We supply prosthetics workshops, and they keep asking for the same thing: an electric left hand that stands on the counter for a patient to try, and then goes straight on to that patient's arm. So I want a myoelectric hand with its own display stand, 500 sets a year. It has to make a fist, point with the index finger and pinch with the thumb, on radio commands from the wearer's arm band. An empty fist should close within 1.5 s. Each digit should lift 1 kg at its tip, and whatever the hand holds has to stay held when the power goes.

It's a large adult hand: at most 210 mm from wrist to middle fingertip, 95 mm across the knuckles, and 650 g, because somebody wears it all day. It must fit the usual quick-disconnect prosthetic wrist (36 mm collar, 22 mm deep, in a 54 mm forearm end), turn by hand and come off without tools. It runs on 7.4 V, like the wearer's own battery. People are rough with these things, so it should take 50 N from outside on one fingertip, finger open or bent, and 400 N when someone leans on the knuckles, without damage.

The stand has to run the hand on its own, with no mains lead during a demo and no wires in sight. Workshops have 15 to 24 V adapters lying about, so let it recharge from those within 4 hours, in rooms up to 40 °C. It goes in a showcase, so keep the set under 450 mm high and 260 mm across the base. Staff carry it from room to room: 2 kg at most, all in. And a light push of 3 N at the fingertips mustn't tip it over.

The designer's answer:

**1. What the loads ask of a finger**

The middle finger is the worst case. With the finger straight, the pad lies 82 mm from the knuckle and 40 mm from the middle joint. If the middle joint follows the knuckle at 1.15 times its angle, 1 kg asks 9.81 N × (82 + 1.15 × 40) mm = 1.26 N m at the drive. Just off the open stop the ratio is 1.1, so there 50 N from outside puts 50 N × (82 + 1.1 × 40) mm = 6.3 N m on the drive.

**2. Six drives, and where they fit**

Pointing needs the index finger apart from the rest, and a pinch needs a thumb that both swings and bends. One motor for the three other fingers would need 3.2 N m if each held its kilogram. I give every finger its own motor and the thumb two, all in one drive module.

The motor is 12 mm across and 33 mm long, and its gearing adds 19 mm. That 52 mm doesn't fit a lower link of 35 or 42 mm, so the four finger motors stand side by side in the palm, under knuckles 20 to 21 mm apart. The thumb's swing drive lies across the heel below them. Its bending drive rides inside the thumb.

**3. A drive that holds without current**

The 104:1 gearmotor alone gives about 0.21 N m, a sixth of the need, and it can be driven backwards. A worm on a 21-tooth wheel supplies both the missing ratio and the hold: its lead angle is atan(0.6 / 6.9) = 5.0°.

- Torque: 2.94 mN m/A × 0.95 A × 104 × 21 × 0.25 efficiency = 1.5 N m for short strokes, against 1.26 N m. The continuous figure is 0.55 N m, so the motor lifts and the worm then holds.
- Speed: 24,000 rpm / 2,184 = 11 rpm, or about 65°/s. The knuckle's 78° take 1.2 s.
- Thumb: 1 kg asks at most 9.81 N × (25 + 69) mm = 0.92 N m of the swing drive, before the boot's resistance.

A worm on the motor's own axis would move the motor 10 mm before the joint, into the palm's cover, or 10 mm behind it, into the board's place. I lay it across, under the joint, and turn the corner with a 1:1 bevel pair.

The worm is hardened 42CrMo4. The wheel is phosphor bronze, throated so that it bears along lines, and only a sector is toothed. Two F3-8M thrust bearings take the motor's 1.5 N m / 6.55 mm = 230 N.

**4. The middle joint follows by rope**

A second motor in each finger would add 70 g of motors alone. A rigid bar would carry a knock on the finger's back into the drive, whereas a rope goes slack. A 1.2 mm steel rope runs from a pin fixed behind the knuckle's axis to an eye before the middle joint. Both ends swivel, so it never bends over an edge.

The rope's lever on the middle joint is 4.2 mm open and, at its least, 3.5 mm fully bent. With 50 N on the tip of a bent finger it carries about 50 × 41 / 3.5 = 590 N, against 1,100 N breaking load. Two tension springs straighten the joint. The outermost joint is a fixed bend of 20°.

**5. A chassis for a 400 N lean**

Beside the swing drive only 27 mm of width is left. A flat 3.5 mm plate there has a modulus of 55 mm³. The lean, 73 mm above, would put 530 MPa in it, which is past the yield of 7075. Two deep spars behind the plate bring this to an estimated 250 MPa, still to be tested. Four M3 screws clamp the sole, the wrist block and the wrist stub to the coupling's lock.

Each finger module stands on a channel-shaped leg round its motor. At the leg's upper screw, 50 N × 106 mm on about 32 mm³ gives 165 MPa.

**6. A stand that stays up**

The set weighs about 1.65 kg. Six feet on a 102 mm radius give a tipping arm of 88 mm, so it tips at 16.2 N × 88 / 405 = 3.5 N. Feet on an 80 mm radius would let it go at 2.8 N. Without the 2 mm steel floor, which weighs 630 g, it would go at 2.2 N. A 4 mm floor would pass 2 kg.

The battery, switch and charger sit in the column's foot. The column's top has the 54 mm of a forearm.

**7. Power and wires**

- A two-cell pack, 7.4 V and 2.6 Ah, feeds the hand through a 10 A switch and a four-pole coaxial wrist contact. A full grip draws 6.2 A.
- The charger gives 1 A. It stops after three hours, or when the pack is warmer than 55 °C. Its loss of about 1.5 W and the pack's 0.1 W leave through the column's 0.034 m² above the disc: 1.6 W / (0.034 m² × 4.5 W/m²K) = 10 K, so a room at 40 °C brings the pack to about 50 °C. Common cells may be charged only up to 45 °C, so I take cells that their maker lets charge up to 60 °C.
- Each motor's six wires end in a plug on one board behind the finger motors. The thumb's lead has slack inside a silicone boot.
- A stall timer shuts the motor bridges down without help from the controller.

**8. How the pieces are made**

- Column, disc and hand covers: PC-ABS, injection-moulded in colour, with draft and no paint.
- Upper links and thumb shell: PA6-GF30, moulded. Link pads: moulded TPU.
- Fingertips, thumb tip, palm skin and boot: pressed silicone, stripped off their cores, so the undercuts stay shallow.
- Frames, lower links, middle knuckles, motor mounts, thumb carrier, wrist block and chassis: 7075, milled, for small threads and pressed bushes.
- Bevel gears: 6,000 a year, metal injection moulded and hardened. Worms: turned, hardened and ground.
- Worm wheels: turned, hobbed and milled to a sector. Rope anchors and bearing covers: milled bronze.
- Wrist stub and socket, pivot shafts, bushes, rope eyes and the mode button: turned. Return springs: coiled. Both circuit boards: reflow-soldered. Steel floor: laser-cut. Battery clamp: printed in nylon.
- Bought: gearmotors, wrist coupling and contact, thrust bearings, battery, switch, dowels and screws.

**9. Assembly and service**

1. Press the bushes into each frame. Fit the worm through its bevel gear, shim it between its bearings, and screw the gearmotor below.
2. Build each finger on its lower link, press the knuckle shaft through, and clip it. Two screws and a set screw on the rope's anchor level the middle joints.
3. Clamp the chassis to the wrist. Add the fingers, thumb and board, then plug in the leads.
4. Fit the palm shell with its skin, the boot, and the back shell.
5. Build the battery and charger on the steel floor, add the column, and lower the disc over it. Set the hand in last, with four radial screws.

For service, a pad peels off by hand and an upper link comes off with one cross pin.

**10. Check against the brief**

- Height 450 mm: met, 405 mm. Base 260 mm: met, 232 mm.
- 500 sets a year: not shown yet. The suppliers have to be asked, above all about 3,000 gearmotors a year.
- Hand length 210 mm: met, 190 mm. Knuckles 95 mm: 85.5 mm at the palm's widest, to be checked again with the stronger thrust bearings in place.
- Hand 650 g: about 575 g estimated, to be weighed. The 75 g left must also cover the stronger thrust bearings and the releases. Set 2 kg: about 1.65 kg, to be weighed.
- Fist, pointing and pinch: the six separate drives allow all three. Control from the arm band: to be tested.
- 7.4 V, no mains lead in a demo, no wires in sight: met, with a two-cell battery in the foot and all leads inside.
- Fist in 1.5 s: met by calculation at 7.4 V, 1.2 s. At 6 V, with the pack nearly empty, it takes 1.46 s before any load, so the voltage at which the hand asks for a charge has to be worked out.
- 1 kg at each tip: met by calculation for the fingers, 1.5 N m against 1.26 N m, in short strokes only. Not shown for the thumb: its boot may take up to 1.5 − 0.92 = 0.58 N m, and what it does take must be measured. Holding without power: to be tested under vibration.
- 50 N on a fingertip, open: calculated, to be tested.
- 50 N on a fingertip, bent: **missed**. The mesh sees 6.3 N m / 6.55 mm = 960 N. The teeth should hold, with an estimated 290 MPa at the root of one against a yield of 450 MPa, but this is above the thrust bearings' static rating and may mark their races. The drive module needs thrust bearings with a static rating above 960 N; their size, and the width and weight they cost, have to be worked out.
- 400 N lean: to be tested, along with the coupling's own rating.
- Wrist fit: to be checked against the coupling supplier's drawing. Turning by hand: met, over the coupling's ratchet. Removal without tools: met, by turning past a hard detent.
- Recharge in 4 h: to be tested. 2.6 Ah at 1 A take 2.6 h, and the three-hour timer leaves only 0.4 h for the taper. That may end the charge early, so the timer must be set longer, within the 4 h. Adapters of 15 to 24 V: the charger is laid out for them, at 0.8 A, and is to be tried at both voltages. In a room at 40 °C: calculated, to be tested. The pack reaches about 50 °C, 5 K under the cut-off; how far it really warms in the closed foot has to be measured.
- 3 N push: to be tested. The 3.5 N above assumes the weight on the column's axis, and the open thumb shifts it a few millimetres to one side.

I would accept these weak spots, but the buyer has still to be asked. There is no slip clutch, so about 50 N × 450 / 290 = 78 N on a bent finger already harms its wheel. The fingers are not sealed and have no touch sensors. When fully spread, the thumb meets the side of the palm after 47° of bending. Radio range is not yet measured; the arm band depends on it, so this must be done before release.

I don't accept that there is no release by hand: without current, the worms would keep a patient's fingers caught in the fist. Each drive needs one that opens its digit without tools and that no load can trip; its place and weight have to be worked out.

Still missing from the model that follows:

- Freeing caught fingers, and the stronger thrust bearings: both hold up the hand's release.

design.py (build123d, millimetres) builds the pieces and their assembly, and ends with product, the parts list, where each made piece names the folder of its shop programs. Its other words: bodies: what moves as one, the first standing still; joins: how the copies of a body hold; joints: a tree, each at 0 in the pose drawn; stops: copies that meet at the end of a range; couples: gears, screws, belts and cables; springs: their two ends; cables: drawn only; order: each copy with the way it comes from, and how far; show: about six seconds of the product at work; slings: cloth or cord fast to two bodies; bends: pressed aside as the other moves; yearly: how many are made in a year; spec: the ratings, loads, sizes and flows of such a product; drives: what moves each axis; tools: tool points with their payload; harnesses: wires and cables with their ends, holds and runs, cut to length; tolerances: datums, sizes and fits that matter, by piece. Part 1 of 3:

FILE: design.py
"""Myoelectric left hand with six worm drives, on its display stand."""
import functools
import math
from bisect import bisect
from itertools import accumulate

from build123d import *


# Threads and screws
PITCH = {1.6: 0.35, 2: 0.4, 2.5: 0.45, 3: 0.5, 4: 0.7}
CLEAR = {1.6: 1.8, 2: 2.2, 2.5: 2.7, 3: 3.4}
SUNK_HEAD = {1.6: 3, 2: 4.48, 2.5: 5.6, 3: 6.72}  # ISO 7046 and ISO 10642
DRILL_POINT = 140
LEAD_IN = 0.3
PILOT = {2.2: 1.8, 2.9: 2.3}  # for thread-forming screws in plastics

# Mouldings: draft of walls, of ribs and bores, and where steel shuts on steel
DRAFT, FINE_DRAFT, SHUT_DRAFT = 1, 0.6, 3

# Base disc
FOOT_H, FOOT_D, FOOT_CIRCLE = 3, 12, 102  # rubber feet
PLATE_T, PLATE_R, PLATE_SCREW_CIRCLE = 2, 113, 106  # steel floor
RIBS, RIB_T, RIB_H, BOSS_R, BOSS_CORED = 6, 1.1, 7, 2.7, 19
FLOOR = FOOT_H + PLATE_T
DISC_R, DISC_RIM, DISC_TOP, DISC_HOLE, DISC_WALL = 116, 23, 42, 49.4, 2
DISC_LEAD_IN = (0.8, 6)  # it also clears the mark of the column's gate
NOTCH_W, NOTCH_R, NOTCH_FLOOR, NOTCH_AT = 13, 62, 26, -48

# Column, from its own foot
COLUMN_H, COLUMN_R, COLUMN_WALL, COLUMN_FOOT_R, COLUMN_FOOT_H = 210, 27, 2.4, 49.2, 36
PANEL_T, COLUMN_BORE, COLUMN_LEAD_IN = 3, 23.95, 0.5  # the wall is thicker at the panels and round the wrist
FLARE = [(48.7, COLUMN_FOOT_H), (38.5, 54), (33, 71), (29.9, 95), (28.5, 122), (27.5, 170)]
RECESS_CIRCLE, RECESS_R, RECESS_W, LUG = 44.5, 4, (26, 17), (20, 23)
WINDOW_AT, WINDOW_W, WINDOW_TOP, PANEL, PORT_W, PORT_Z = -135, 26, 47, 38, 22, (3, 21)
SWITCH_Z, SWITCH_D, SWITCH_FLANGE, SWITCH_SCREWS = 35.5, 19, (22.6, 25.4, 1), [(-8.6, -10.3), (8.6, 10.3)]
SWITCH_STROKE, SWITCH_HEAD = 2.5, 7.2  # a raised head, which an 18 mm fingertip latches over the disc's edge
JACK_Z, JACK_D, JACK_DEPTH, JACK_WINDOW_TOP = 43, 8, 13, 49.5  # in the rear window, so high that a 12 mm plug clears the disc
PACK, CLAMP_T, CLAMP_SCREW = (37, 68, 19), 1.8, 23  # two 18650 cells
CHARGER, CHARGER_AT, CHARGER_SCREW = (40, 22, 1.6), (0, -22, 25.3), 16.5
RIM_SCREW_Z = -10
WRIST = FLOOR + COLUMN_H

# Quick-disconnect wrist, from the column's top. Collar, bore and depth are those of the usual prosthetic coupling (Ottobock 10S1 and 10S4 pattern);
SOCKET_R, SOCKET_BORE, SOCKET_END, SOCKET_PILOT, RIM_R, RIM_H = 23.85, 18, -14, (19, 1), 25.5, 1.3
STUB_PLAY, STUB_BORE, STUB_TOP, STUB_COLLAR, STUB_NECK, STUB_PILOT, STUB_SCREW = 0.08, 7.5, 1.6, -2.5, 15.5, (8, 1), 9
LOCK_END, LOCK_BALLS, LOCK_BALL_D, LOCK_BALL_CIRCLE = -22, 12, 4, 17.2
RING_END, RING_SCREW_CIRCLE, RING_THREAD, PILOT_PLAY = -25.5, 21.4, 5.5, 0.02
JACK_SEAT, CONTACT_D, CONTACT_ROOM, CONTACT_GAP, CONTACT_SCREW, CONTACT_FLANGE, CONTACT_END = -10, 11, 12, 0.6, 10, 2, -37
BLOCK_R, BLOCK_FLATS, BLOCK_TOP, BLOCK_HOLE, EAR_Y, EAR_TOP = 21, 16, 5, 11, (13, 19), 10

# Gearing of the drive module: Z runs from motor to joint, X is the joint's axis
# The digits are sized for 50 N from outside on one tip, four times what the motor gives. An open digit bears that on its stop.
# A bent one puts up to 6.3 N m and 960 N on the mesh: 290 MPa at the root of one tooth, in hard-drawn CuSn8 that yields at 450
MODULE, PRESSURE, BACKLASH = 0.6, 25, 0.035
STUB_TOOTH, THICK_TOOTH = 0.15, 0.08  # the bronze teeth are so much shorter at the root and thicker, and the hardened thread thinner to suit
WHEEL_TEETH, WHEEL_W, WHEEL_R, WHEEL_HUB_R, THROAT_ARC = 21, 5, 7.4, 3, 4  # the throat is flatter than the worm, so that no tooth runs to a point
WHEEL_GAPS = [360 / WHEEL_TEETH * (k + 0.5) for k in range(-8, 2)]  # a sector: only these are cut
WORM_D, WORM_TIP, WORM_Z, WORM_HALF = 6.9, 3.95, -10, 3.5
JOURNAL, COLLAR, FLAT, WORM_PIVOT, RUNNING_PLAY, SEAT_PRESS = 3, 4.2, 1.1, 2, 0.03, 0.01
LEAD = math.pi * MODULE
LEAD_ANGLE = math.degrees(math.atan(MODULE / WORM_D))  # under 5 degrees: the worm holds without current
WHEEL_SHIFT = STUB_TOOTH - WORM_Z - (WHEEL_TEETH * MODULE + WORM_D) / 2
BEVEL_MODULE, BEVEL_PRESSURE, BEVEL_BACKLASH = 0.5, 20, 0.06
BEVEL_TEETH, BEVEL_FRONT, BEVEL_BACK, BEVEL_HUB, BEVEL_END, BEVEL_SETTING = 22, 4.3, 6.1, (2.7, 6.8), 7.1, 0.3
MOTOR_Y, MOTOR_D, MOTOR_L, MOTOR_PILOT, MOTOR_SCREW, GEARHEAD = 1.5, 12, 33, 6, 4.8, 104
THRUST_BEARING, SHIM = (3, 8, 3.5), (3, 6, 0.2)  # F3-8M, one for each way, for the motor's 230 N; the shim is chosen to leave under 0.03 of end play

# Knuckle frame and motor mount
HALF_W, FORK, TONGUE, EAR_R = 7.25, 5.2, 5.1, 5.5
FRAME_Y, FRAME_END, BAR_TOP, STOP_LAND = (-8.5, 13), -17, -5.1, (2.5, 7.5)
GEAR_ROOM, GEAR_ROOM_TOP, WHEEL_ROOM_Y, BRIDGE_TOP = (-4.6, 8.6), -6, -5.7, -1.8
COVER_T, COVER_H, COVER_SCREW, COVER_PILOT = 1.5, 8.6, 5.4, 0.7
MOUNT_T, MOUNT_LAND, MOUNT_THREAD = 2, 0.5, 3.6
MOUNT_SCREWS = [(x, y) for x in (-5.5, 5.5) for y in (-6.6, 10.2)]
MOTOR_Z = FRAME_END - MOUNT_T
LEG_W, LEG_END, LEG_HOLES, FRONT_LEG, REAR_LEG = 7.4, -36, (-24, -29.2), (-8.5, -4.8, -2), (11, 8.4, 4.8)  # legs: seat, foot and edge of the wings
CRADLE_HALF, CRADLE_PLAY = 6.4, 0.2  # the wings reach round the motor
CHEEK_Z, CHEEK_REACH, CHEEK_FILLET = MOTOR_Z - 3, 5, 1.5  # two cheeks brace the plate, past the motor's axis
SHAFT_D, SHAFT_HEAD, CLIP_GROOVE = 3, (4.8, 0.8), (1.9, 0.55)
BUSH_D, BUSH_FLANGE, BUSH_RECESS, PRESS = 4, (4.8, 0.5), 5, 0.03
PIN_D, PIN_PRESS, DRIVE_PINS = 2, 0.02, [(-1.9, -2.8), (-3.4, 0)]  # H7 holes, for s6 dowels and shafts
PIN_POSITION = 0.015
RUNNING_BORE = SHAFT_D + PIN_PRESS + RUNNING_PLAY

# Fingers: knuckle x, y, z from the wrist, fan, lower link, upper link
FINGERS = {"index": (-28.5, 3, 92.5, -3, 35, 51), "middle": (-8.5, 5, 97, 0, 42, 51),
           "ring": (12.7, 5, 94.7, 2, 42, 42), "little": (33.5, 3, 87.7, 4, 35, 37)}
KNUCKLE_RANGE, COUPLING, ROPE_SWING = 78, 1.15, 1.03
LINK_Y, SHOULDER, CHANNEL, CHANNEL_FLOOR, WHEEL_SLOT, FORK_DEPTH, BACK_ROUND = (-6, 7), 5.8, 3.65, 5.9, 7.6, 5.7, 3
FORK_RELIEF = (4, 7.6)  # room for the rope eye's lugs: up to this y, so far under the middle joint
PAD_HALF, PAD_T, PAD_SHORT, PAD_SLOT = 6, 1.2, 10, (2.4, 10)
PAD_GROOVE, PAD_GROOVE_Y, PAD_GROOVE_FROM, PAD_GROOVE_R = 0.5, (-4, -3), 8, 3  # in the channel's walls, for the pad's barbs
UPPER_SHOULDER, UPPER_TONGUE, EYE_SLOT, EYE_SLOT_TOP, TIP_BEND = 6.2, 5, 2.25, 10.5, 20
EYE_WALL, HOOK_SLOT_TOP = (1.4, 3.2), -0.6  # foot of the wall behind the eye
PLUG_HALF, PLUG_Y, PLUG_TOP, PLUG_R, PLUG_PLAY, LINK_PIN = 4.4, (-4, 3.6), (11, 13.8), 1.5, 0.08, (1.5, 9.8)  # the knuckle's plug in the upper link
LINK_ROOF, CORE_WEB = 1.8, 1.8
ROPE_D, EYE_AT, EYE_R, EYE_SLEEVE = 1.2, (-4.8, 2.6), 2, (2.4, 8.5)
ANCHOR, ANCHOR_HUB, ANCHOR_TAIL, ANCHOR_GAP = (3.6, 5), 2.3, (7.7, 12, 2.6), 0.6  # the rope's fixed pin, from the knuckle; tail: start, end, thickness
ANCHOR_SCREW, ANCHOR_THREAD, ANCHOR_PIN_L = (3.5, 10.2), 4, 7  # the pin runs through both cheeks
SPRING_LOWER, SPRING_UPPER, HOOK_PIN = (4.05, -21.4), (2.4, -3.4), 1.5  # pins, from the middle joint: the coils pass between its shaft and the channel's floor
SPRING_X, SPRING_D, SPRING_WIRE, SPRING_COILS = 1.8, 3.2, 0.45, 29  # two side by side

# Caps: height, half width, front, back. Their cores: height, width, depth, and the pockets in both sides
FINGERTIP = [(0, 7.1, -6.4, 6.4), (7, 7.1, -6.4, 6.2), (14, 6.8, -6, 5.8), (18.5, 5.9, -4.7, 5.2), (21.5, 4.1, -2.6, 4.1), (23, 1.5, -0.1, 2.3)]
FINGERTIP_CORE = [(0, 8, 7), (3, 8, 7), (3.4, 9, 8), (16, 6.4, 5.4)]
FINGERTIP_POCKETS = [[(-1.9, 0.6, 0.8), (1.9, 0.6, 0.8), (1.2, 14, 0.8), (-1.2, 14, 0.8)]]
THUMBTIP = [(0, 10.8, -11.5, 11.5), (7, 10.7, -11.3, 10.8), (14, 10.3, -11, 10.1), (20, 9.4, -9.5, 9.4), (24.5, 7.9, -7, 8.6), (27.5, 5.4, -3.4, 7.5), (29, 2.3, 0.8, 5.6)]
THUMB_NAIL = [(10.6, 11), (5.7, 29)]  # the flat on its back
THUMBTIP_CORE = [(0, 16.4, 17.2), (4, 16.4, 17.2), (4.5, 17.4, 18.2), (17, 15, 15.4), (24.5, 9.5, 9)]
THUMBTIP_POCKETS = [[(side * y, z, 0.8) for y, z in ((0.9, 6.5), (6.6, 6.5), (5.6, 16.5), (3.2, 22.3), (0.9, 22.3))] for side in (-1, 1)]

# Thumb
SWING_AT, SWING_REST, SWING_RANGE, CARRIER_L = (-24, -15.3, 19.5), 18, 90, 25.2
FLEX_REST, FLEX_RANGE = 47, 55
CARRIER_NOTCH = [(-7, 1.7), (-2.2, 5.4, 1.6), (-0.7, 12, 1.6), (-7, 13.7)]  # clears the frame's bar
STOP_LUG, THUMB_SEAT = (9.9, 2.4), 1.5
NECK, CUFF, SEAM, THUMB_SECTION, BOOT_WALL, THUMB_WALL = 21, 23, 32, (12.2, -11.6, 15.2), 1.2, 1.8
WAIST_AT, THUMB_WAIST, THUMB_JOINT, THUMB_BEND = 46, (11.4, -10, 14.4), (2, -59.5), 24
THUMB_ROOM, THUMB_ROOM_END = (8.9, -8.2, 11.9), [(-2.5, 8.4, -8.4, 8.4), (0.5, 6.4, -6.4, 6.4), (4.5, 6.2, -4.4, 6.2)]
# Boot, at the root of each fold: centre from the wrist, heading, half width, half height
FOLDS = [((-10.5, -12, 23.5), 42, 12, 17), ((-15.6, -15.5, 23.5), 40, 15.5, 19.5), ((-20.3, -19.7, 23.5), 36, 17, 20.3), ((-26, -22.8, 23.3), 32, 18.5, 21),
         ((-33, -24.2, 23), 28, 19, 21.2), ((-39.4, -25.3, 22.8), 24, 18.3, 21.3), ((-44.7, -25.6, 23), 21, 17.3, 21.3), ((-46.5, -25.6, 23), 20, 17, 21.3)]
FOLD_H, LAST_RIB = 2.1, 0.6  # a fine rib ends the bellows
BEAD, LIP, LIP_FROM, OPENING = (0.6, 2.5, -7.5), 1, 9, BOOT_WALL + 0.6
CUFF_LUG, TAB, TAB_AT, TAB_LEAN = ((-2, 6), 4), (7.5, (-7.5, 4.5), 1.6), (-35.5, -1.5, 24), 13.5
HOOK_X, HOOK_Z = (-36.2, -32.3), (21.8, 26.2)  # on the chassis, for the tab
# Its smooth cone, from the flexion axis: out, forward, up, rise, half width, half height
CONE = [(1.8, 2.2, 3.7, 3, 17.2, 21.6), (7.7, 1, 6.9, 18, 15, 18.9), (13.3, 0.3, 11.2, 33, 13.4, 15.8)]

# Palm: z, x from and to, y from and to, fullness of the front and of the back, and the y of the seam, which is its widest line
PALM = [(1.6, -24.5, 24.5, -24.5, 24.5, 2, 2, -2), (7, -31, 33, -26.7, 24.8, 2.4, 2.3, -6), (16, -37, 40.5, -28, 25.2, 3.1, 2.7, -10),
        (29, -40, 44, -27.3, 25.7, 4, 3.1, -11), (40, -40.5, 44.6, -23.5, 26, 5, 3.3, -10), (52, -40.5, 44.9, -17, 26, 6, 3.5, -5),
        (64, -40.5, 45, -13.4, 25.5, 7.5, 4, 0), (76, -40.5, 45, -11.6, 24.5, 8, 5, 2), (88, -40.2, 44.8, -8.6, 23, 8, 5.3, 2), (106, -39, 43.6, -3, 19, 7, 5, 2)]
PALM_ROWS, PALM_MID, PALM_DRAFT, SHELL_WALL, BACK_WALL, SHELL_GAP, SKIN_T, GROOVE_SLOPE, GROOVE_DEPTH = 15, 4, 1.5, 2.5, 2, 0.2, 1.2, 1.25, 0.65
DECK_SLOPE, DECK_DROP, DECK_T, KNUCKLE_NOTCH, NOTCH_PLAY = 0.55, 3.6, 2, -11.3, 0.4
DECK_ENDS, DECK_LEDGE = (18.5, 18.2, 18.7), (1.2, 16.5, 3)  # three tongues reach between the fingers to ribs in the back shell: thickness, front, foot under the knuckles
WRIST_OPENING = 2 * BLOCK_R + 0.6
# The thumb's opening under the boot, seen from the front and from the side
THUMB_OPENING = [(-46, 4.3), (-12, 4.3, 5), (-5.2, 19, 19), (-5.2, 36.8, 7), (-14.8, 43.4, 7), (-31.9, 43.6, 7), (-46, 39.4)]
THUMB_BITE = [(-40, 0), (-15, 0), (-6.7, 12, 8), (-6.7, 34, 10), (-21, 48), (-40, 48)]
SKIN_X, SKIN_TOP = (-33.5, 41.5), [(-33.5, 76.4), (-5, 77.6), (41.5, 71)]
SIDE_SEAMS, SEAM_W, SEAM_DEPTH = [(SKIN_TOP[0], (-43, 75)), (SKIN_TOP[-1], (47, 69.7))], 0.6, 0.5
SKIN_FLANK = [(-8, 17), (-15.2, 20), (-19, 30), (-17.8, 40), (-13.8, 52), (-11.7, 64), (-10.4, 76)]  # its edge on the little finger's side
SKIN_HEEL = [(-12, -4), (-14, 12), (SKIN_X[0], 30)]  # its edge under the boot
# Ball of the thumb: z, x from and to, y of its crown and of its widest line, fullness
THENAR = [(10, -20, -7, -25.5, -19.5, 3), (17, -27, -0.5, -31, -21.7, 3), (26, -31, 4, -32.8, -22.5, 3.3), (36, -32.6, 6.2, -31.7, -21, 3.6),
          (44, -32.8, 6.5, -28.7, -18, 4), (49, -32.8, 5, -26, -15.5, 4), (52.5, -32, 1.8, -22.9, -13.5, 3.8), (56, -27, -4, -14.8, -10, 3)]
THENAR_FALL, THENAR_BLEND = 10, 1.5  # it falls away from its shoulder toward the thumb, which bends down over it
BOOT_SEAT = 0.1  # sunk in the skin, under the boot's collar
# Grooves in the skin, with their depths: two long ones, two finer ones, and a faint crease beside the ball of the thumb
GROOVES = [([(-31, 64.4), (-4, 67.5), (38.5, 60.4)], GROOVE_DEPTH), ([(-32, 56.4), (-7, 59.8), (39.5, 52.8)], GROOVE_DEPTH),
           ([(6.5, 50.9), (22, 47.3), (38.5, 44.7)], 0.45), ([(9, 38.7), (23, 35.6), (37, 33.4)], 0.4), ([(8.6, 46.8), (8.3, 43), (9.3, 38.6)], 0.2)]
STUDS, STUD_D, STUD_HEAD = [(-27, 71), (2, 73), (33, 66), (-27, 51), (-3, 52), (31, 50), (8, 31), (31, 28), (19, 10)], 2.4, (3.4, 1)
KNUCKLE_SCREWS, SIDE_SCREW, HEEL_SCREW = [(-17.6, 69.5), (21.8, 69.5)], (35, 38), (5, 7.4)
KNUCKLE_SEAT, SIDE_SEAT, HEEL_SEAT = -10, -14.5, 22  # under the screw heads
SHELL_BOSS, SHELL_WELL, SHELL_PILLAR = 6.4, 4.2, (5.3, 3.04, 16.5)  # pillar: outside, bore and its depth
BUTTON_AT, BUTTON_D, BUTTON_FLANGE, BUTTON_PLAY = (2, 45), 8, (10.5, 21, 22.7), 0.5
BUTTON_TOP = 25.7  # 0.3 under the shell, so that a table doesn't press it

# Chassis and board
SPINE_Y, WING_Y, SPINE_X, WING_X = (-6, -2.5), (-8, -4.5), (-21.5, 25.5), (-14.5, 18.5)
WING_Z, INDEX_WING = (50, 32), 54
SOLE_X, SOLE_Y, SOLE_TOP = (5, 15.5), EAR_Y[0] - 0.3, 9
CHASSIS = [(-SOLE_X[1], BLOCK_TOP), (SOLE_X[1], BLOCK_TOP), (24, 16, 3), (24, 29, 3), (39, 34, 2), (39, 69.5, 1), (24.3, 69.5, 1.6), (24.3, 77, 1), (6, 77, 3), (-2, 79.5, 3),
           (-15, 79.5, 3), (-22, 75, 3), (-33.5, 75, 1), (-33.5, 50, 3), (HOOK_X[1], HOOK_Z[1], 1.6), (HOOK_X[0], HOOK_Z[1], 0.4), (HOOK_X[0], HOOK_Z[0], 0.4),
           (-28.5, HOOK_Z[0], 2), (-28.5, 44, 3.2), (-21.5, 44, 3.2), (-21.5, 36, 3), (-3, 28, 3), (-3, 11.8, 1.6), (-SOLE_X[1], 11.8, 1)]
# Two deep spars run from the sole up between the motors; the one on the thumb's side passes behind the swing drive, whose seat a web backs.
# A lean of 400 N on the knuckles gives 250 MPa, half the yield
SPAR_X, SPAR_W, SPAR_Y, SPAR_KNEE, SPAR_TOP, WEB_Y = (-17.2, 21.5), 4.2, (-0.3, 5.5), 31, 73, 0.5
WEB = [(-3, 14), (SOLE_X[0], 14, 1.6), (SOLE_X[0], SOLE_TOP), (14, SOLE_TOP), (21, 26), (-3, 26)]
CHASSIS_WINDOW, TIE_HOLE = ((3, 45.5), 25, 20), (-12, 36)
BOARD_POSTS, POST_L, POST_THREAD = [(x, z) for x in SPAR_X for z in (40, 61)], 8, 4
BOARD_X, BOARD_Z, BOARD_T, TACT_H, TACT_STROKE = (-29.5, 33.5), (30, 65), 1, 2.5, 0.25
BOARD_Y = SPAR_Y[1] + POST_L
RADIO_TAB = (11, 19.5)  # width and lower end: it holds the antenna out into the empty heel, clear of motors, screws and chassis
MOTOR_PLUG_X, POWER_PLUG_X = (-13.3, -3.1, 7.1, 17.3, 27.5, -13.3), 1

# Where things stand
HAND = Pos(0, 0, WRIST)
COLUMN = Pos(0, 0, FLOOR) * Rot(0, 0, WINDOW_AT)
ALONG_X, AGAINST_X, ALONG_Y, AGAINST_Y, DOWN = Rot(0, 90, 0), Rot(0, -90, 0), Rot(-90, 0, 0), Rot(90, 0, 0), Rot(180, 0, 0)
KNUCKLES = [HAND * Pos(x, y, z) * Rot(0, fan, 0) for x, y, z, fan, _, _ in FINGERS.values()]
MIDDLES = [knuckle * Pos(0, 0, finger[4]) for knuckle, finger in zip(KNUCKLES, FINGERS.values())]
SWING = HAND * Pos(SWING_AT) * AGAINST_X
CARRIER = SWING * Rot(SWING_REST, 0, 0)
FAR_FORK = Location(Plane((0, 0, CARRIER_L), (0, -1, 0), (0, 0, -1)))
FLEX = CARRIER * FAR_FORK * Rot(-FLEX_REST, 0, 0)
THUMB_END = Pos(0, *THUMB_JOINT) * Rot(-THUMB_BEND, 0, 0) * Rot(0, 180, 0)
DRIVES = [*KNUCKLES, SWING, FLEX]
WORMS = [drive * Pos(0, 0, WORM_Z) * ALONG_Y for drive in DRIVES]
MOTORS = [drive * Pos(0, MOTOR_Y, MOTOR_Z) for drive in DRIVES]
ROTORS = [motor * Rot(0, 0, 180 / BEVEL_TEETH) for motor in MOTORS]
COVERS = [drive * Pos(0, y, WORM_Z) * way for drive in DRIVES for y, way in zip(FRAME_Y, (AGAINST_Y, ALONG_Y))]
PIVOTS = [*DRIVES, *MIDDLES]
ROPE_LEANS = [Rot(math.degrees(math.atan2(ANCHOR[0] - EYE_AT[0], finger[4] + EYE_AT[1] - ANCHOR[1])), 0, 0) for finger in FINGERS.values()]
EYES = [middle * Pos(0, *EYE_AT) * lean for middle, lean in zip(MIDDLES, ROPE_LEANS)]
ANCHOR_EYES = [knuckle * Pos(0, *ANCHOR) * lean * DOWN for knuckle, lean in zip(KNUCKLES, ROPE_LEANS)]
BOARD = HAND * Location(Plane((0, BOARD_Y, 0), (-1, 0, 0), (0, 1, 0)))
PANELS = [Rot(0, 0, turn) * Pos(PANEL, 0) for turn in (0, 180)]
SWITCH, JACK = (COLUMN * panel * Pos(0, 0, z) * ALONG_X for panel, z in zip(PANELS, (SWITCH_Z, JACK_Z)))
BOOT_TAB = Pos(TAB_AT) * Rot(0, -TAB_LEAN, 0) * ALONG_X
QUARTERS = [Rot(0, 0, 90 * k) for k in range(4)]
DIAGONALS = [place * Rot(0, 0, 45) for place in QUARTERS]
PILLARS = [place * Pos(RECESS_CIRCLE, 0, FLOOR) for place in QUARTERS]
CLAMP_SCREWS = [COLUMN * Pos(x, 0, -PLATE_T) * DOWN for x in (-CLAMP_SCREW, CLAMP_SCREW)]
SIXTHS = [Rot(0, 0, 360 / RIBS * k) for k in range(RIBS)]


def tip_seat(length):
    """Where the cap stands on an upper link of that length."""
    return Pos(0, -0.6, length - FINGERTIP[-1][0] + 0.5) * Rot(TIP_BEND, 0, 0)


# Sketches and features that several pieces share

def outline(plane, corners):
    """A polygon on a plane; a third number rounds that corner."""
    face = Face(Wire.make_polygon([corner[:2] for corner in corners]))
    for x, y, radius in (corner for corner in corners if len(corner) == 3):
        face = face.fillet_2d(radius, [face.vertices().sort_by_distance((x, y, 0))[0]])
    return plane * face


def slab(plane, corners, start, end, mode=Mode.ADD):
    """Extrudes a polygon between two offsets of its plane."""
    extrude(outline(plane.offset(start), corners), end - start, dir=plane.z_dir, mode=mode)


def block(xs, ys, zs, mode=Mode.ADD, at=Location()):
    slab(Plane(at), rectangle(xs, ys), *zs, mode)


def rectangle(us, vs, radius=None):
    return [(us[i], vs[k], *([radius] if radius else [])) for i, k in ((0, 0), (1, 0), (1, 1), (0, 1))]


def both(size):
    return -size, size


def turned(profile, mode=Mode.ADD, at=Location()):
    """Revolves a profile of radii and heights about Z."""
    place = Plane(at)
    revolve(outline(Plane(at * Plane.XZ.location), profile), Axis(place.origin, place.z_dir), mode=mode)


def rod(at, diameter, start, end, mode=Mode.ADD):
    add(Solid.make_cylinder(diameter / 2, end - start, Plane(at).offset(start)), mode=mode)


def tapered(plane, corners, start, end, draft):
    """A convex polygon between two offsets of its plane, with sides that lean out by the draft on the way; a third number rounds that corner."""
    grow, points = abs(end - start) * math.tan(math.radians(draft)), [Vector(corner[:2]) for corner in corners]
    sides = [(b - a).normalized() for a, b in zip(points, [*points[1:], points[0]])]
    normals = [side.cross(sides[0].cross(sides[1]).normalized()) for side in sides]
    moved = [point + (a + b) * (grow / (1 + a.dot(b))) for point, a, b in zip(points, [normals[-1], *normals], normals)]
    grown = [(point.X, point.Y, *(radius + grow for radius in corner[2:])) for point, corner in zip(moved, corners)]
    return Solid.make_loft([outline(plane.offset(offset), shape).outer_wire() for offset, shape in ((start, corners), (end, grown))], ruled=True)


def cone(at, diameter, length, draft):
    """A boss or a core pin up the Z of 'at', which widens by the draft."""
    return Solid.make_cone(diameter / 2, diameter / 2 + length * math.tan(math.radians(draft)), length, Plane(at))


def hole(at, diameter, depth, mouth=0):
    """A hole from the face at 'at' down its Z, with a 90 degree mouth of that diameter."""
    top = [(mouth / 2, 0), (diameter / 2, (diameter - mouth) / 2)] if mouth else [(diameter / 2, 0)]
    turned([(0, 0), *top, (diameter / 2, -depth), (0, -depth)], Mode.SUBTRACT, at)


def point_length(diameter):
    return diameter / 2 / math.tan(math.radians(DRILL_POINT / 2))


def tapped(at, size, depth):
    """A blind thread, drilled two pitches deeper."""
    core, floor = size - PITCH[size], depth + 2 * PITCH[size]
    turned([(0, 0), (size / 2, 0), (size / 2, -depth), (core / 2, -depth), (core / 2, -floor), (0, -floor - point_length(core))], Mode.SUBTRACT, at)


def tangent(point, centre, radius, side):
    """Where a line from a point touches a circle."""
    dx, dy = point[0] - centre[0], point[1] - centre[1]
    angle = math.atan2(dy, dx) + side * math.acos(radius / math.hypot(dx, dy))
    return centre[0] + radius * math.cos(angle), centre[1] + radius * math.sin(angle)


def oval(xs, ys, fullness, mid=None, count=32):
    """A closed section; fullness 2 is an ellipse and 8 nearly square, one number or one for each side of mid."""
    mid = sum(ys) / 2 if mid is None else mid
    powers = fullness if isinstance(fullness, tuple) else (fullness, fullness)
    points = []
    for k in range(count):
        c, s = -math.sin(2 * math.pi * k / count), math.cos(2 * math.pi * k / count)
        n = powers[s > 0]
        r = (abs(c) ** n + abs(s) ** n) ** (-1 / n)
        points.append((sum(xs) / 2 + r * c * (xs[1] - xs[0]) / 2, mid + r * s * abs(ys[s > 0] - mid)))
    return Wire([Edge.make_spline([Vector(p) for p in points], periodic=True, parameters=list(range(count + 1)))])


def even(rows, count):
    """Rows at even steps on curves that pass through the given ones without overshoot."""
    steps = [math.hypot(b[0] - a[0], max(abs(v - u) for u, v in zip(a[1:], b[1:]))) for a, b in zip(rows, rows[1:])]
    rates = [[(v - u) / h for u, v in zip(a, b)] for a, b, h in zip(rows, rows[1:], steps)]
    slopes = [rates[0], *([2 * p * q / (p + q) if p * q > 0 else 0 for p, q in zip(a, b)] for a, b in zip(rates, rates[1:])), rates[-1]]
    out = []
    for i in range(count):
        s, k = i * sum(steps) / (count - 1), 0
        while k < len(steps) - 1 and s > steps[k]:
            s, k = s - steps[k], k + 1
        t, h = s / steps[k], steps[k]
        out.append([(1 + 2 * t) * (1 - t) ** 2 * a + t * (1 - t) ** 2 * h * p + t * t * (3 - 2 * t) * b + t * t * (t - 1) * h * q
                    for a, b, p, q in zip(rows[k], rows[k + 1], slopes[k], slopes[k + 1])])
    return out


SIDE = Plane.YZ
FRONT = Plane.XZ  # its offsets run toward -Y


# The stand

def notch(grow, draft):
    corners = rectangle((DISC_HOLE - 6, NOTCH_R + grow), both(NOTCH_W / 2 + grow), 1.3 + grow)
    return tapered(Plane(Rot(0, 0, NOTCH_AT)), corners, DISC_TOP + 1, NOTCH_FLOOR - grow, -draft)


def lean(height, draft=DRAFT):
    return height * math.tan(math.radians(draft))


DISC_SEAM = Rot(0, 0, 100)


def disc_body():
    with BuildPart() as body:
        turned([(DISC_HOLE + DISC_LEAD_IN[0], FLOOR), (DISC_HOLE, FLOOR + DISC_LEAD_IN[1]), (DISC_HOLE + lean(DISC_TOP - FLOOR), DISC_TOP, 0.8),
                (DISC_R - lean(DISC_RIM - FOOT_H), DISC_RIM, 2), (DISC_R, FOOT_H), (PLATE_R + 0.3, FOOT_H), (PLATE_R + 0.2, FLOOR)], at=DISC_SEAM)
    return body.part


def make_base_disc():
    inner, outer, high, low = DISC_HOLE + DISC_WALL, DISC_R - DISC_WALL, DISC_TOP - 1.3 * DISC_WALL, DISC_RIM - 0.75 * DISC_WALL
    slope = math.degrees(math.atan2(high - low, outer - inner))
    with BuildPart() as room:  # with ribs, screw bosses and the notch's walls
        turned([(inner, 0), (inner + lean(high), high, DISC_WALL / 2), (outer - lean(low), low, 0.7 * DISC_WALL), (outer, 0)], at=DISC_SEAM)
        add(notch(DISC_WALL, SHUT_DRAFT), mode=Mode.SUBTRACT)
        for place in SIXTHS:
            crest = Plane(place * Pos(inner, 0, high - RIB_H) * Rot(0, slope, 0))
            add(tapered(crest, rectangle((-5, outer - inner + 8), both(RIB_T / 2)), 0, RIB_H + 2, FINE_DRAFT), mode=Mode.SUBTRACT)
            add(cone(place * Pos(PLATE_SCREW_CIRCLE, 0, FLOOR) * Rot(0, 0, 90), 2 * BOSS_R, DISC_TOP, FINE_DRAFT), mode=Mode.SUBTRACT)
    with BuildPart() as disc:
        add(disc_body())
        add([room.part, notch(0, SHUT_DRAFT)], mode=Mode.SUBTRACT)
        add([cone(place * Pos(PLATE_SCREW_CIRCLE, 0, FLOOR), PILOT[2.9] + 0.1, BOSS_CORED, -FINE_DRAFT) for place in SIXTHS], mode=Mode.SUBTRACT)
    return disc.part


PLATE_HOLES = [(p.position.X, p.position.Y) for p in (*(place * Pos(PLATE_SCREW_CIRCLE, 0) for place in SIXTHS), *PILLARS, *CLAMP_SCREWS)]


def make_base_plate():
    with BuildPart() as plate:
        with BuildSketch():
            Circle(PLATE_R)
            with Locations(*PLATE_HOLES):
                Circle(CLEAR[3] / 2, mode=Mode.SUBTRACT)
        extrude(amount=PLATE_T)
    return plate.part


def column_body(inset=0.0, top_r=COLUMN_R):
    """The column's outer form, or the same that much further in."""
    flare = [(r - inset * (1.15 if r > 35 else 1), z) for r, z in FLARE]
    flare[0] = (FLARE[0][0] - inset, COLUMN_FOOT_H - 0.3 * inset)
    top = (top_r, COLUMN_H)
    with BuildPart() as body:
        with BuildSketch(Plane.XZ):
            with BuildLine():
                Spline(flare, tangents=[(-0.6, 0.8), (Vector(top) - Vector(flare[-1])).normalized()])
                Polyline(flare[-1], top, (0, COLUMN_H), (0, 0), (COLUMN_FOOT_R - inset, 0), flare[0])
            make_face()
        revolve(axis=Axis.Z)
    return body.part.rotate(Axis.Z, -100)


def recess(width, start, end, draft, grow=0.0):
    """A rounded vee in the column's foot, from one height to the other."""
    angle, reach, radius = math.atan2(width / 2, 11.5), COLUMN_FOOT_R + 1, RECESS_R + grow
    apex = RECESS_CIRCLE - radius / math.sin(angle)
    return tapered(Plane.XY, [(apex, 0, radius), *((reach, y) for y in both((reach - apex) * math.tan(angle)))], start, end, draft)


def pillar_recesses():
    return [place * recess(RECESS_W[0], LUG[0], -1, SHUT_DRAFT) for place in DIAGONALS]


def screw_recesses():
    return [place * recess(RECESS_W[1], LUG[1], 60, DRAFT) for place in DIAGONALS]


def lug_holes():
    return [cone(place * Pos(RECESS_CIRCLE, 0, LUG[0]), CLEAR[3], LUG[1] - LUG[0], DRAFT) for place in DIAGONALS]


WINDOWS = [(SWITCH_Z, SWITCH_D, WINDOW_TOP), (JACK_Z, JACK_D, JACK_WINDOW_TOP)]


def window(z, diameter, top, reach=14):
    """A window in the foot, from its panel outward, with the port and the round hole in that panel."""
    with BuildPart() as opening:
        add(tapered(SIDE, rectangle(both(WINDOW_W / 2), (-2, top), 0.6), 0, reach, DRAFT))
        add(tapered(SIDE, rectangle(both(PORT_W / 2), PORT_Z, 1), 0, -PANEL_T - 1, -DRAFT))
        add(cone(Pos(0, 0, z) * AGAINST_X, diameter + 0.5, PANEL_T + 1, -DRAFT))
    return opening.part


def column_room():
    with BuildPart() as room:
        add(column_body(COLUMN_WALL, COLUMN_BORE))
        for place in DIAGONALS:
            add(place * recess(RECESS_W[0], -1, 64, FINE_DRAFT, COLUMN_WALL + 0.2), mode=Mode.SUBTRACT)
        for panel in PANELS:
            behind = lean(JACK_Z + 1, FINE_DRAFT) - PANEL_T + 0.07
            add(tapered(Plane(panel), rectangle((behind, 20), both(WINDOW_W / 2 + COLUMN_WALL - 0.3), 2), -1, 64, FINE_DRAFT), mode=Mode.SUBTRACT)
    return room.part


RIM_HOLES, RIM_SINK = [place * Pos(COLUMN_R + 0.2, 0, COLUMN_H + RIM_SCREW_Z) * ALONG_X for place in DIAGONALS], SUNK_HEAD[2.5] + 0.4


def column_blank():
    """The column as moulded."""
    with BuildPart() as column:
        add(column_body())
        add(column_room(), mode=Mode.SUBTRACT)
        add(pillar_recesses() + screw_recesses(), mode=Mode.SUBTRACT)
        add([panel * window(*sizes) for panel, sizes in zip(PANELS, WINDOWS)] + lug_holes(), mode=Mode.SUBTRACT)
        hole(Pos(0, 0, COLUMN_H), 2 * COLUMN_BORE - 1, 2, 2 * (COLUMN_BORE + COLUMN_LEAD_IN))  # lead-in
    return column.part


def make_column():
    with BuildPart() as column:
        add(column_blank())
        for at in SWITCH_SCREWS:
            hole(COLUMN.inverse() * SWITCH * Pos(at), PILOT[2.2], PANEL_T + 1)
        for seat in RIM_HOLES:
            hole(seat, CLEAR[2.5], COLUMN_R - COLUMN_BORE + 1, RIM_SINK)
    return column.part


def make_battery_clamp():  # it also carries the charger
    x, y, height = PACK[0] / 2 + 0.2, PACK[1] / 2 + 0.2, PACK[2] + CLAMP_T
    with BuildPart() as clamp:
        block(both(x + CLAMP_T), both(12), (0, height))
        block(both(5), both(y + CLAMP_T), (0, height))
        for place in (Pos(u, 0) for u in both(CLAMP_SCREW)):
            rod(place, 7, 0, 10.5)
            hole(place * DOWN, PILOT[2.9], 9)
        block(both(CHARGER_SCREW + 3), both(4), (PACK[2], height), at=Pos(CHARGER_AT[:2]))
        for place in (Pos(CHARGER_AT) * Pos(u, 0) for u in both(CHARGER_SCREW)):
            rod(place, 5.2, height - CHARGER_AT[2], 0)
            hole(place, PILOT[2.2], 5.4)
        block(both(x), both(y), (0, PACK[2]), Mode.SUBTRACT)
    return clamp.part


def make_charger_board():
    with BuildPart() as board:
        slab(Plane.XY, rectangle(both(CHARGER[0] / 2), both(CHARGER[1] / 2), 1), 0, CHARGER[2])
        for x in both(CHARGER_SCREW):
            rod(Pos(x, 0), CLEAR[2.5], 0, CHARGER[2], Mode.SUBTRACT)
    return board.part


# The palm's covers

def palm_arch(z, xs, seam, crown, fullness):
    """Half a section of the palm, from the seam over the crown to the seam. Its fullness counts from the palm's middle, and it leans in by the draft."""
    half, high, steps = (xs[1] - xs[0]) / 2, crown - seam, 16
    power, slope = max(2, fullness * (high / (crown - PALM_MID)) ** 1.4), lean(abs(high), PALM_DRAFT)
    turns = [(math.cos(math.pi * k / 400), round(math.sin(math.pi * k / 400), 9) ** (2 / power)) for k in range(401)]
    fine = [(sum(xs) / 2 + (half - slope * rise) * math.copysign(abs(c) ** (2 / fullness), c), seam + high * rise, z) for c, rise in turns]
    run = [0, *accumulate(math.hypot(b[0] - a[0], 2 * (b[1] - a[1])) for a, b in zip(fine, fine[1:]))]
    spots = [(min(bisect(run, s), 400) - 1, s) for s in (run[-1] * k / steps for k in range(steps + 1))]
    points = [Vector(fine[i]) + (Vector(fine[i + 1]) - Vector(fine[i])) * ((s - run[i]) / (run[i + 1] - run[i])) for i, s in spots]
    ways = [Vector(-slope, way * high).normalized() * (run[-1] / steps / 2) for way in (1, -1)]
    return Edge.make_spline(points, ways, parameters=list(range(steps + 1)), scale=False)


@functools.cache
def palm_body(inset, side=0):
    """The palm's outer form, or the same form that much further in; with a side, only what lies before (-1) or behind (1) the seam."""
    rows, sections = even(PALM, PALM_ROWS), []
    for k, row in enumerate(rows):
        below, above = rows[max(k - 1, 0)], rows[min(k + 1, len(rows) - 1)]
        x0, x1, y0, y1 = (row[i] + (-1) ** (i + 1) * inset * math.hypot(1, (above[i] - below[i]) / (above[0] - below[0])) for i in range(1, 5))
        z, seam = row[0] - (0.1 * inset if k == 0 else 0), row[7] - 0.1 * inset + SHELL_GAP * (side > 0)
        fullness = [max(2, row[i] - 1.5 * inset * (above[i] - below[i]) / (above[0] - below[0])) for i in (5, 6)]
        arches = [palm_arch(z, (x0, x1), seam, *half) for half in zip((y0, y1), fullness)]
        sections.append(Wire([arches[side > 0], Edge.make_line(arches[0] @ 1, arches[0] @ 0)] if side else arches))
    return Solid.make_loft(sections)


@functools.cache
def under_deck(drop):
    """All below the scalloped deck that rises from the palm to the back of the knuckles."""
    crests = [(x, z - DECK_DROP - DECK_SLOPE * y - drop) for x, y, z, *_ in FINGERS.values()]
    corners = [(60, -40), (-60, -40), (-60, crests[0][1] - 8)]
    for (x, z), after in zip(crests, [*crests[1:], None]):
        corners.append((x, z + 3.3, 14))
        if after:
            corners.append(((x + after[0]) / 2, (z + after[1]) / 2 - 1.8, 2))
    corners.append((60, crests[-1][1] - 8))
    way = Vector(0, 1, DECK_SLOPE)
    return Solid.extrude(outline(FRONT, corners).moved(Location(way * -35)), way * 70)


@functools.cache
def skin_field():
    """Where the silicone skin lies on the palm."""
    with BuildPart() as field:
        with BuildSketch(FRONT):
            with BuildLine():
                Spline(SKIN_TOP)
                Polyline(SKIN_TOP[-1], (SKIN_X[1], -4), *SKIN_HEEL, SKIN_TOP[0])
            make_face()
        extrude(amount=45)
        with BuildSketch(SIDE.offset(SKIN_X[1])):
            with BuildLine():
                Spline(SKIN_FLANK)
                Polyline(SKIN_FLANK[-1], *((PALM_MID, SKIN_FLANK[k][1]) for k in (-1, 0)), SKIN_FLANK[0])
            make_face()
        extrude(amount=6, both=True, mode=Mode.SUBTRACT)
    return field.part


def boot_section(centre, heading, rise, half_width, half_height, fullness=2.3):
    place = Pos(centre) * Rot(0, 0, heading) * Location(Plane((0, 0, 0), (0, 1, 0), (-1, 0, 0))) * Rot(rise, 0, 0)
    return place * oval(both(half_width), both(half_height), fullness, count=24)


def thumb_section(distance, inset=0.0, size=THUMB_SECTION):
    half, front, back = size
    return Pos(0, 0, -distance) * Rot(0, 180, 0) * oval(both(half - inset), (front + inset, back - inset), 2.6, count=24)


@functools.cache
def boot_body(inset):
    """The boot's outer form from inside the palm to the seam on the thumb, or its room."""
    roots = [boot_section(centre, heading, 0, w - inset, h - inset) for centre, heading, w, h in FOLDS]
    crests = [boot_section((Vector(a[0]) + Vector(b[0])) / 2, (a[1] + b[1]) / 2, 0, (a[2] + b[2]) / 2 + height - inset, (a[3] + b[3]) / 2 + height - inset)
              for a, b, height in zip(FOLDS, FOLDS[1:], [FOLD_H] * (len(FOLDS) - 2) + [LAST_RIB])]
    carrier, flex = HAND.inverse() * CARRIER, HAND.inverse() * FLEX
    cone = [boot_section((carrier * Pos(up, -forward, CARRIER_L + out)).position, SWING_REST, rise, w - inset, h - inset, n)
            for (out, forward, up, rise, w, h), n in zip(CONE, (2.35, 2.75, 2.75))]
    cuff = [flex * thumb_section(distance, inset) for distance in (CUFF, SEAM + inset)]
    runs = [*zip(roots, crests, roots[1:]), (roots[-1], *cone, cuff[0]), cuff]
    walls = [face for run in runs for face in Solid.make_loft(list(run)).faces() if face.geom_type != GeomType.PLANE]
    return Solid(Shell([Face(roots[0]), *walls, Face(cuff[1])])).fix()


def thumb_opening():
    with BuildPart() as opening:
        add(tapered(FRONT, THUMB_OPENING, 0, 35, SHUT_DRAFT))
        slab(SIDE, THUMB_BITE, -50, 0, Mode.INTERSECT)
    return opening.part


def knuckle_notches(floor, start, end, xs=both(HALF_W + NOTCH_PLAY)):
    """Room for the fingers' frames above a floor; it widens from one y to the other."""
    corners = rectangle(xs, (floor, 20))
    return [tapered(Plane(HAND.inverse() * knuckle * FRONT.location), corners, -start, -end, FINE_DRAFT) for knuckle in KNUCKLES]


def shell_screws():
    """Seat of each screw in the palm shell, and the y on which its boss stands."""
    return [*((Pos(x, KNUCKLE_SEAT, z) * AGAINST_Y, WING_Y[0]) for x, z in KNUCKLE_SCREWS),
            (Pos(SIDE_SCREW[0], SIDE_SEAT, SIDE_SCREW[1]) * AGAINST_Y, WING_Y[0]), (Pos(HEEL_SCREW[0], -HEEL_SEAT, HEEL_SCREW[1]) * AGAINST_Y, -EAR_Y[1])]


BACK_SCREW = Pos(HEEL_SCREW[0], HEEL_SEAT, HEEL_SCREW[1]) * ALONG_Y


def stud_rods(diameter):
    return Compound([Solid.make_cylinder(diameter, 35, Plane(Pos(x, 0, z) * AGAINST_Y)) for x, z in STUDS])


def screw_boss(seat, y):
    """The boss under a shell's screw, from the y on which it stands."""
    return cone(seat * Pos(0, 0, -abs(seat.position.Y - y)), SHELL_BOSS, 20, DRAFT)


def screw_well(seat):
    return cone(seat, SHELL_WELL, 12, DRAFT) + cone(seat * DOWN, CLEAR[2] + 0.3, 8, -FINE_DRAFT)


def deck_ledge(left, right):
    (thickness, front, drop), between = DECK_LEDGE, (left.position + right.position) / 2
    plane = Plane(Pos(between.X, 0, between.Z - WRIST) * FRONT.location)
    return tapered(plane, rectangle(both(thickness / 2), (-drop, 10)), -front, -front - 7, DRAFT) & under_deck(DECK_T + SHELL_GAP)


def make_palm_shell():
    xs = [finger[0] for finger in FINGERS.values()]
    with BuildPart() as room:
        add(palm_body(SHELL_WALL) & under_deck(DECK_T))
        add([screw_boss(*screw) for screw in shell_screws()], mode=Mode.SUBTRACT)
    with BuildPart() as shell:
        add(palm_body(0, -1))
        slab(Plane.XY, [(xs[-1], 0), (xs[0], 0), *((x, end) for span, end in zip(zip(xs, xs[1:]), DECK_ENDS) for x in span)], 82, 104)
        rod(shell_screws()[2][0], SHELL_BOSS + 1, SIDE_SEAT - WING_Y[1], -1)  # the side screw's boss reaches past the seam
        add(under_deck(0), mode=Mode.INTERSECT)
        add(room.part, mode=Mode.SUBTRACT)
        add(knuckle_notches(KNUCKLE_NOTCH, -20, 20), mode=Mode.SUBTRACT)
        # the tongues' ends pass between the knuckle shafts
        add(knuckle_notches(-SHAFT_HEAD[0] / 2 - SHELL_GAP, -4, 20, (SHAFT_END - SHELL_GAP, SHAFT_HEAD[1] - CLIP_AT + SHELL_GAP)), mode=Mode.SUBTRACT)
        add([*knuckle_notches(WORM_Z - COVER_H / 2 - 0.3, FRAME_Y[0] - COVER_T - 0.3, -6), thumb_opening()], mode=Mode.SUBTRACT)
        for (x0, z0), (x1, z1) in SIDE_SEAMS:  # the skin's upper seam runs on round both sides
            strip = outline(FRONT.offset(-PALM_MID), [(0.95 * x0, z0 - 0.1), (x1, z1 - 0.1), (x1, z1 - 0.1 - SEAM_W), (0.95 * x0, z0 - 0.1 - SEAM_W)])
            add(Solid.extrude(strip, (0, -25, 0)) - palm_body(SEAM_DEPTH), mode=Mode.SUBTRACT)
        add(skin_field() - palm_body(SKIN_T), mode=Mode.SUBTRACT)
        add([stud_rods(STUD_D), *(screw_well(seat) for seat, _ in shell_screws())], mode=Mode.SUBTRACT)
        rod(Location(), WRIST_OPENING, 0, BLOCK_TOP + SHELL_GAP, Mode.SUBTRACT)
    return shell.part


def make_back_shell():
    button = Pos(BUTTON_AT[0], BUTTON_FLANGE[2], BUTTON_AT[1]) * ALONG_Y
    pillars = [Pos(x, SPAR_Y[1], z) * ALONG_Y for x, z in KNUCKLE_SCREWS]
    with BuildPart() as room:  # with three ribs, two pillars for inserts, a boss and the button's collar
        add(palm_body(BACK_WALL))
        add([deck_ledge(*pair) for pair in zip(KNUCKLES, KNUCKLES[1:])], mode=Mode.SUBTRACT)
        add([*(cone(foot, SHELL_PILLAR[0], 25, FINE_DRAFT) for foot in pillars), screw_boss(BACK_SCREW, EAR_Y[1]), cone(button, BUTTON_D + 4, 3, SHUT_DRAFT)], mode=Mode.SUBTRACT)
    with BuildPart() as shell:
        add(palm_body(0, 1) & under_deck(0))
        add(room.part, mode=Mode.SUBTRACT)
        add([*knuckle_notches(KNUCKLE_NOTCH, FRAME_Y[1] + NOTCH_PLAY, -10), thumb_opening(), screw_well(BACK_SCREW), cone(button, BUTTON_D + 0.3, 5, DRAFT),
             *(cone(foot, *SHELL_PILLAR[1:], -FINE_DRAFT) for foot in pillars)], mode=Mode.SUBTRACT)
        rod(Rot(0, 0, -90), WRIST_OPENING, 0, BLOCK_TOP + SHELL_GAP, Mode.SUBTRACT)
    return shell.part


OVER_HEEL = Pos(0, 0, LIP_FROM) * Box(160, 160, 45, align=(Align.CENTER, Align.CENTER, Align.MIN))


def thenar():
    """The raised pad out of which the boot grows."""
    return Solid.make_loft([Pos(0, mid, z) * Rot(0, 0, -THENAR_FALL) * oval((x0, x1), (crown - mid, 6), fullness, 0, 24)
                            for z, x0, x1, crown, mid, fullness in even(THENAR, 14)])

def groove(line, depth, steps=12):
    """A vee groove that follows the palm under a line on its front."""
    path, sections = Edge.make_spline([(x, -40, z) for x, z in line]), []
    for k in range(steps + 1):
        point, normal = palm_body(0, -1).find_intersection_points(Axis(path @ (k / steps), (0, 1, 0)))[0]
        plane = Plane(point, normal, normal.cross(path % (k / steps)).cross(normal))
        sections.append(outline(plane, [(-depth, 0), (1 - depth, -GROOVE_SLOPE), (1 - depth, GROOVE_SLOPE)]).outer_wire())
    return Solid.make_loft(sections)


def make_palm_skin():
    with BuildPart() as skin:
        add(palm_body(0, -1))
        add(thenar())
        fillet(skin.edges(Select.NEW).sort_by(SortBy.LENGTH)[-1], THENAR_BLEND)
        add(skin_field(), mode=Mode.INTERSECT)
        add(palm_body(SKIN_T), mode=Mode.SUBTRACT)
        add(boot_body(OPENING), mode=Mode.SUBTRACT)
        add(boot_body(0) - palm_body(BOOT_SEAT), mode=Mode.SUBTRACT)
        add([groove(*line) for line in GROOVES], mode=Mode.SUBTRACT)
        # studs that are pulled through the shell
        add((stud_rods(STUD_D) & palm_body(SKIN_T - 0.2)) - palm_body(SHELL_WALL + 0.4))
        add((stud_rods(STUD_HEAD[0]) & palm_body(SHELL_WALL)) - palm_body(SHELL_WALL + STUD_HEAD[1]))
        add([cone(seat, SHELL_WELL, 14, DRAFT) for seat, _ in shell_screws()], mode=Mode.SUBTRACT)
    return skin.part


def cuff_bead(deeper=0.0):
    """The two lugs and the bead in the boot's cuff, and their windows and groove in the thumb's neck."""
    cuff = Face(thumb_section(SEAM, BOOT_WALL / 2))
    with BuildPart() as bead:
        extrude(cuff - Face(thumb_section(SEAM, BOOT_WALL + THUMB_WALL + deeper)), CUFF_LUG[1], dir=(0, 0, 1))
        block(both(20), CUFF_LUG[0], (-SEAM, -NECK), Mode.INTERSECT)
        extrude(cuff - Face(thumb_section(SEAM, BOOT_WALL + BEAD[0])), BEAD[1], dir=(0, 0, 1))
        block(both(20), (-20, BEAD[2]), (-SEAM, -NECK), Mode.SUBTRACT)
    return bead.part


@functools.cache
def boot_seat():
    """The palm, less the boot's lip, which is tucked round the edge of its opening."""
    lip = (boot_body(OPENING) + palm_body(SHELL_WALL)) & OVER_HEEL
    return palm_body(0) - (lip - palm_body(SHELL_WALL + LIP))


def boot_room(wall=BOOT_WALL, lip=LIP):
    collar = (palm_body(-LIP) & OVER_HEEL) - boot_body(OPENING + lip)
    return boot_body(wall) - collar - HAND.inverse() * FLEX * cuff_bead()


def boot_tab():
    """Hung on the chassis's hook while the back is open, and shut in there by the back shell.
    It takes the 12 N with which the bellows, 20 Shore A, pulls at full swing."""
    with BuildPart() as tab:
        slab(Plane(BOOT_TAB), rectangle(both(TAB[0]), TAB[1], 1), 0, TAB[2])
        block((-40, -30), SPINE_Y, HOOK_Z, Mode.SUBTRACT)
    return tab.part


def make_thumb_boot():
    with BuildPart() as boot:
        add(boot_body(0) - boot_room())
        add(boot_seat(), mode=Mode.SUBTRACT)
        add(boot_tab())
    return boot.part


BUTTON_PROFILE = [(0, BOARD_Y + BOARD_T + TACT_H), (2.5, BOARD_Y + BOARD_T + TACT_H), (2.5, BUTTON_FLANGE[1]), (BUTTON_FLANGE[0] / 2, BUTTON_FLANGE[1]),
                  (BUTTON_FLANGE[0] / 2, BUTTON_FLANGE[2] - BUTTON_PLAY), (BUTTON_D / 2, BUTTON_FLANGE[2] - BUTTON_PLAY),
                  (BUTTON_D / 2, BUTTON_TOP - 0.4), (BUTTON_D / 2 - 0.4, BUTTON_TOP), (0, BUTTON_TOP)]


def make_button():  # it also guides the lamp's light
    with BuildPart() as button:
        turned(BUTTON_PROFILE)
    return button.part


# Fingers and thumb

def core_body(rows, inset=0.0):
    """The barbed core over which a cap is drawn."""
    return Solid.make_loft([outline(Plane.XY.offset(z), rectangle(both(w / 2 - inset), both(d / 2 - inset), 0.36 * min(w, d) - inset)).outer_wire() for z, w, d in rows], ruled=True)


def cap_section(row, fullness):
    z, half, front, back = row
    return Pos(0, 0, z) * oval(both(half), (front, back), fullness, count=24)


def cap_body(rows, fullness):
    return Solid.make_loft([cap_section(row, fullness - (fullness - 2.2) * (row[0] / rows[-1][0]) ** 2) for row in even(rows, 12)])


def make_fingertip():
    with BuildPart() as cap:
        add(cap_body(FINGERTIP, 3))
        add(core_body(FINGERTIP_CORE), mode=Mode.SUBTRACT)
    return cap.part


def thumb_cap():
    with BuildPart() as cap:
        add(cap_body(THUMBTIP, 2.6))
        slab(SIDE, [*THUMB_NAIL, (15, THUMB_NAIL[1][1])], *both(12), Mode.SUBTRACT)
    return cap.part


def make_thumb_tip():
    with BuildPart() as cap:
        add(thumb_cap())
        add(core_body(THUMBTIP_CORE), mode=Mode.SUBTRACT)
    return cap.part


def core_pockets(pockets):
    return [tapered(SIDE, corners, side * CORE_WEB / 2, side * 10, DRAFT) for corners in pockets for side in (-1, 1)]


def gate_flat(seat, rows):
    """The middle of the level flat on a core's tip, where it is gated."""
    height, _, depth = rows[-1]
    return (seat * Pos(0, 0, height)).position + Vector(0, depth / 4)


def thumb_room():
    """The motor's room, which runs on into the tip's core, with two rails and the seat of the mount's leg."""
    sections = [thumb_section(NECK - 1, BOOT_WALL + THUMB_WALL), thumb_section(WAIST_AT, 0, THUMB_ROOM),
                *(THUMB_END * Rot(0, 180, 0) * thumb_section(z, 0, size) for z, *size in THUMB_ROOM_END)]
    groove = [(side * (LEG_W / 2 + 0.05 + lean(z - LEG_END, FINE_DRAFT)), z) for side, z in rectangle((-1, 1), (THUMB_JOINT[1] - 1, 0))]
    with BuildPart() as seat:
        slab(FRONT, groove, 0, -FRONT_LEG[0])
        block(both(10), both(10), (LEG_END - 1, 1 - NECK), Mode.INTERSECT)
    with BuildPart() as rails:
        add(tapered(Plane.XY, rectangle(both(LEG_W / 2 + 1.5), (FRONT_LEG[0] - 2, FRONT_LEG[0] + 1.5)), 2 - NECK, THUMB_JOINT[1], FINE_DRAFT))
        slab(FRONT, groove, 0, 15, Mode.SUBTRACT)
    with BuildPart() as room:
        add(Solid.make_loft(sections, ruled=True))
        add(rails.part, mode=Mode.SUBTRACT)
        add(seat.part)
    return room.part


def thumb_body():
    with BuildPart() as body:
        add(Solid.make_loft([thumb_section(SEAM), thumb_section(WAIST_AT, 0, THUMB_WAIST), THUMB_END * Rot(0, 180, 0) * thumb_section(0, 0, THUMBTIP[0][1:])]))
        extrude(Face(thumb_section(SEAM, BOOT_WALL)), SEAM - NECK, dir=(0, 0, 1))  # neck under the boot's cuff
        add(cuff_bead(0.5), mode=Mode.SUBTRACT)
        add(THUMB_END * core_body(THUMBTIP_CORE).cut(*core_pockets(THUMBTIP_POCKETS)))
        block(both(10), both(10), (-5, 0), Mode.SUBTRACT, Pos(gate_flat(THUMB_END, THUMBTIP_CORE)))
    return body.part


def thumb_holes(reach=1):
    """The countersunk holes for the leg's screws."""
    r, head = CLEAR[2] / 2, SUNK_HEAD[2] / 2
    with BuildPart() as holes:
        for z in LEG_HOLES:
            turned([(0, -THUMB_SEAT), (r, -THUMB_SEAT), (r, r - head), (head + 0.1, 0.1), (head + 0.1, reach), (0, reach)], at=Pos(0, FRONT_LEG[0] - THUMB_SEAT, z) * AGAINST_Y)
    return holes.part


def make_thumb_shell():
    with BuildPart() as shell:
        add(thumb_body())
        add(thumb_room(), mode=Mode.SUBTRACT)
        add(thumb_holes(), mode=Mode.SUBTRACT)
    return shell.part


def fork_ears(at=Location()):
    """Seats for two flanged bushes in a fork, and the lead-in for its tongue."""
    for side in (ALONG_X, AGAINST_X):
        face = at * side * Pos(0, 0, HALF_W)
        hole(face, BUSH_RECESS, BUSH_FLANGE[1])
        hole(face * Pos(0, 0, -BUSH_FLANGE[1]), BUSH_D, HALF_W - FORK, BUSH_D + LEAD_IN)
    mouth = [(-FORK, EAR_R - LEAD_IN), (FORK, EAR_R - LEAD_IN), (FORK + 2 * LEAD_IN, EAR_R + LEAD_IN), (-FORK - 2 * LEAD_IN, EAR_R + LEAD_IN)]
    slab(Plane(at * FRONT.location), mouth, *both(12), Mode.SUBTRACT)


WHEEL_HOLES = [((0, 0), SHAFT_D), *((at, PIN_D) for at in DRIVE_PINS)]
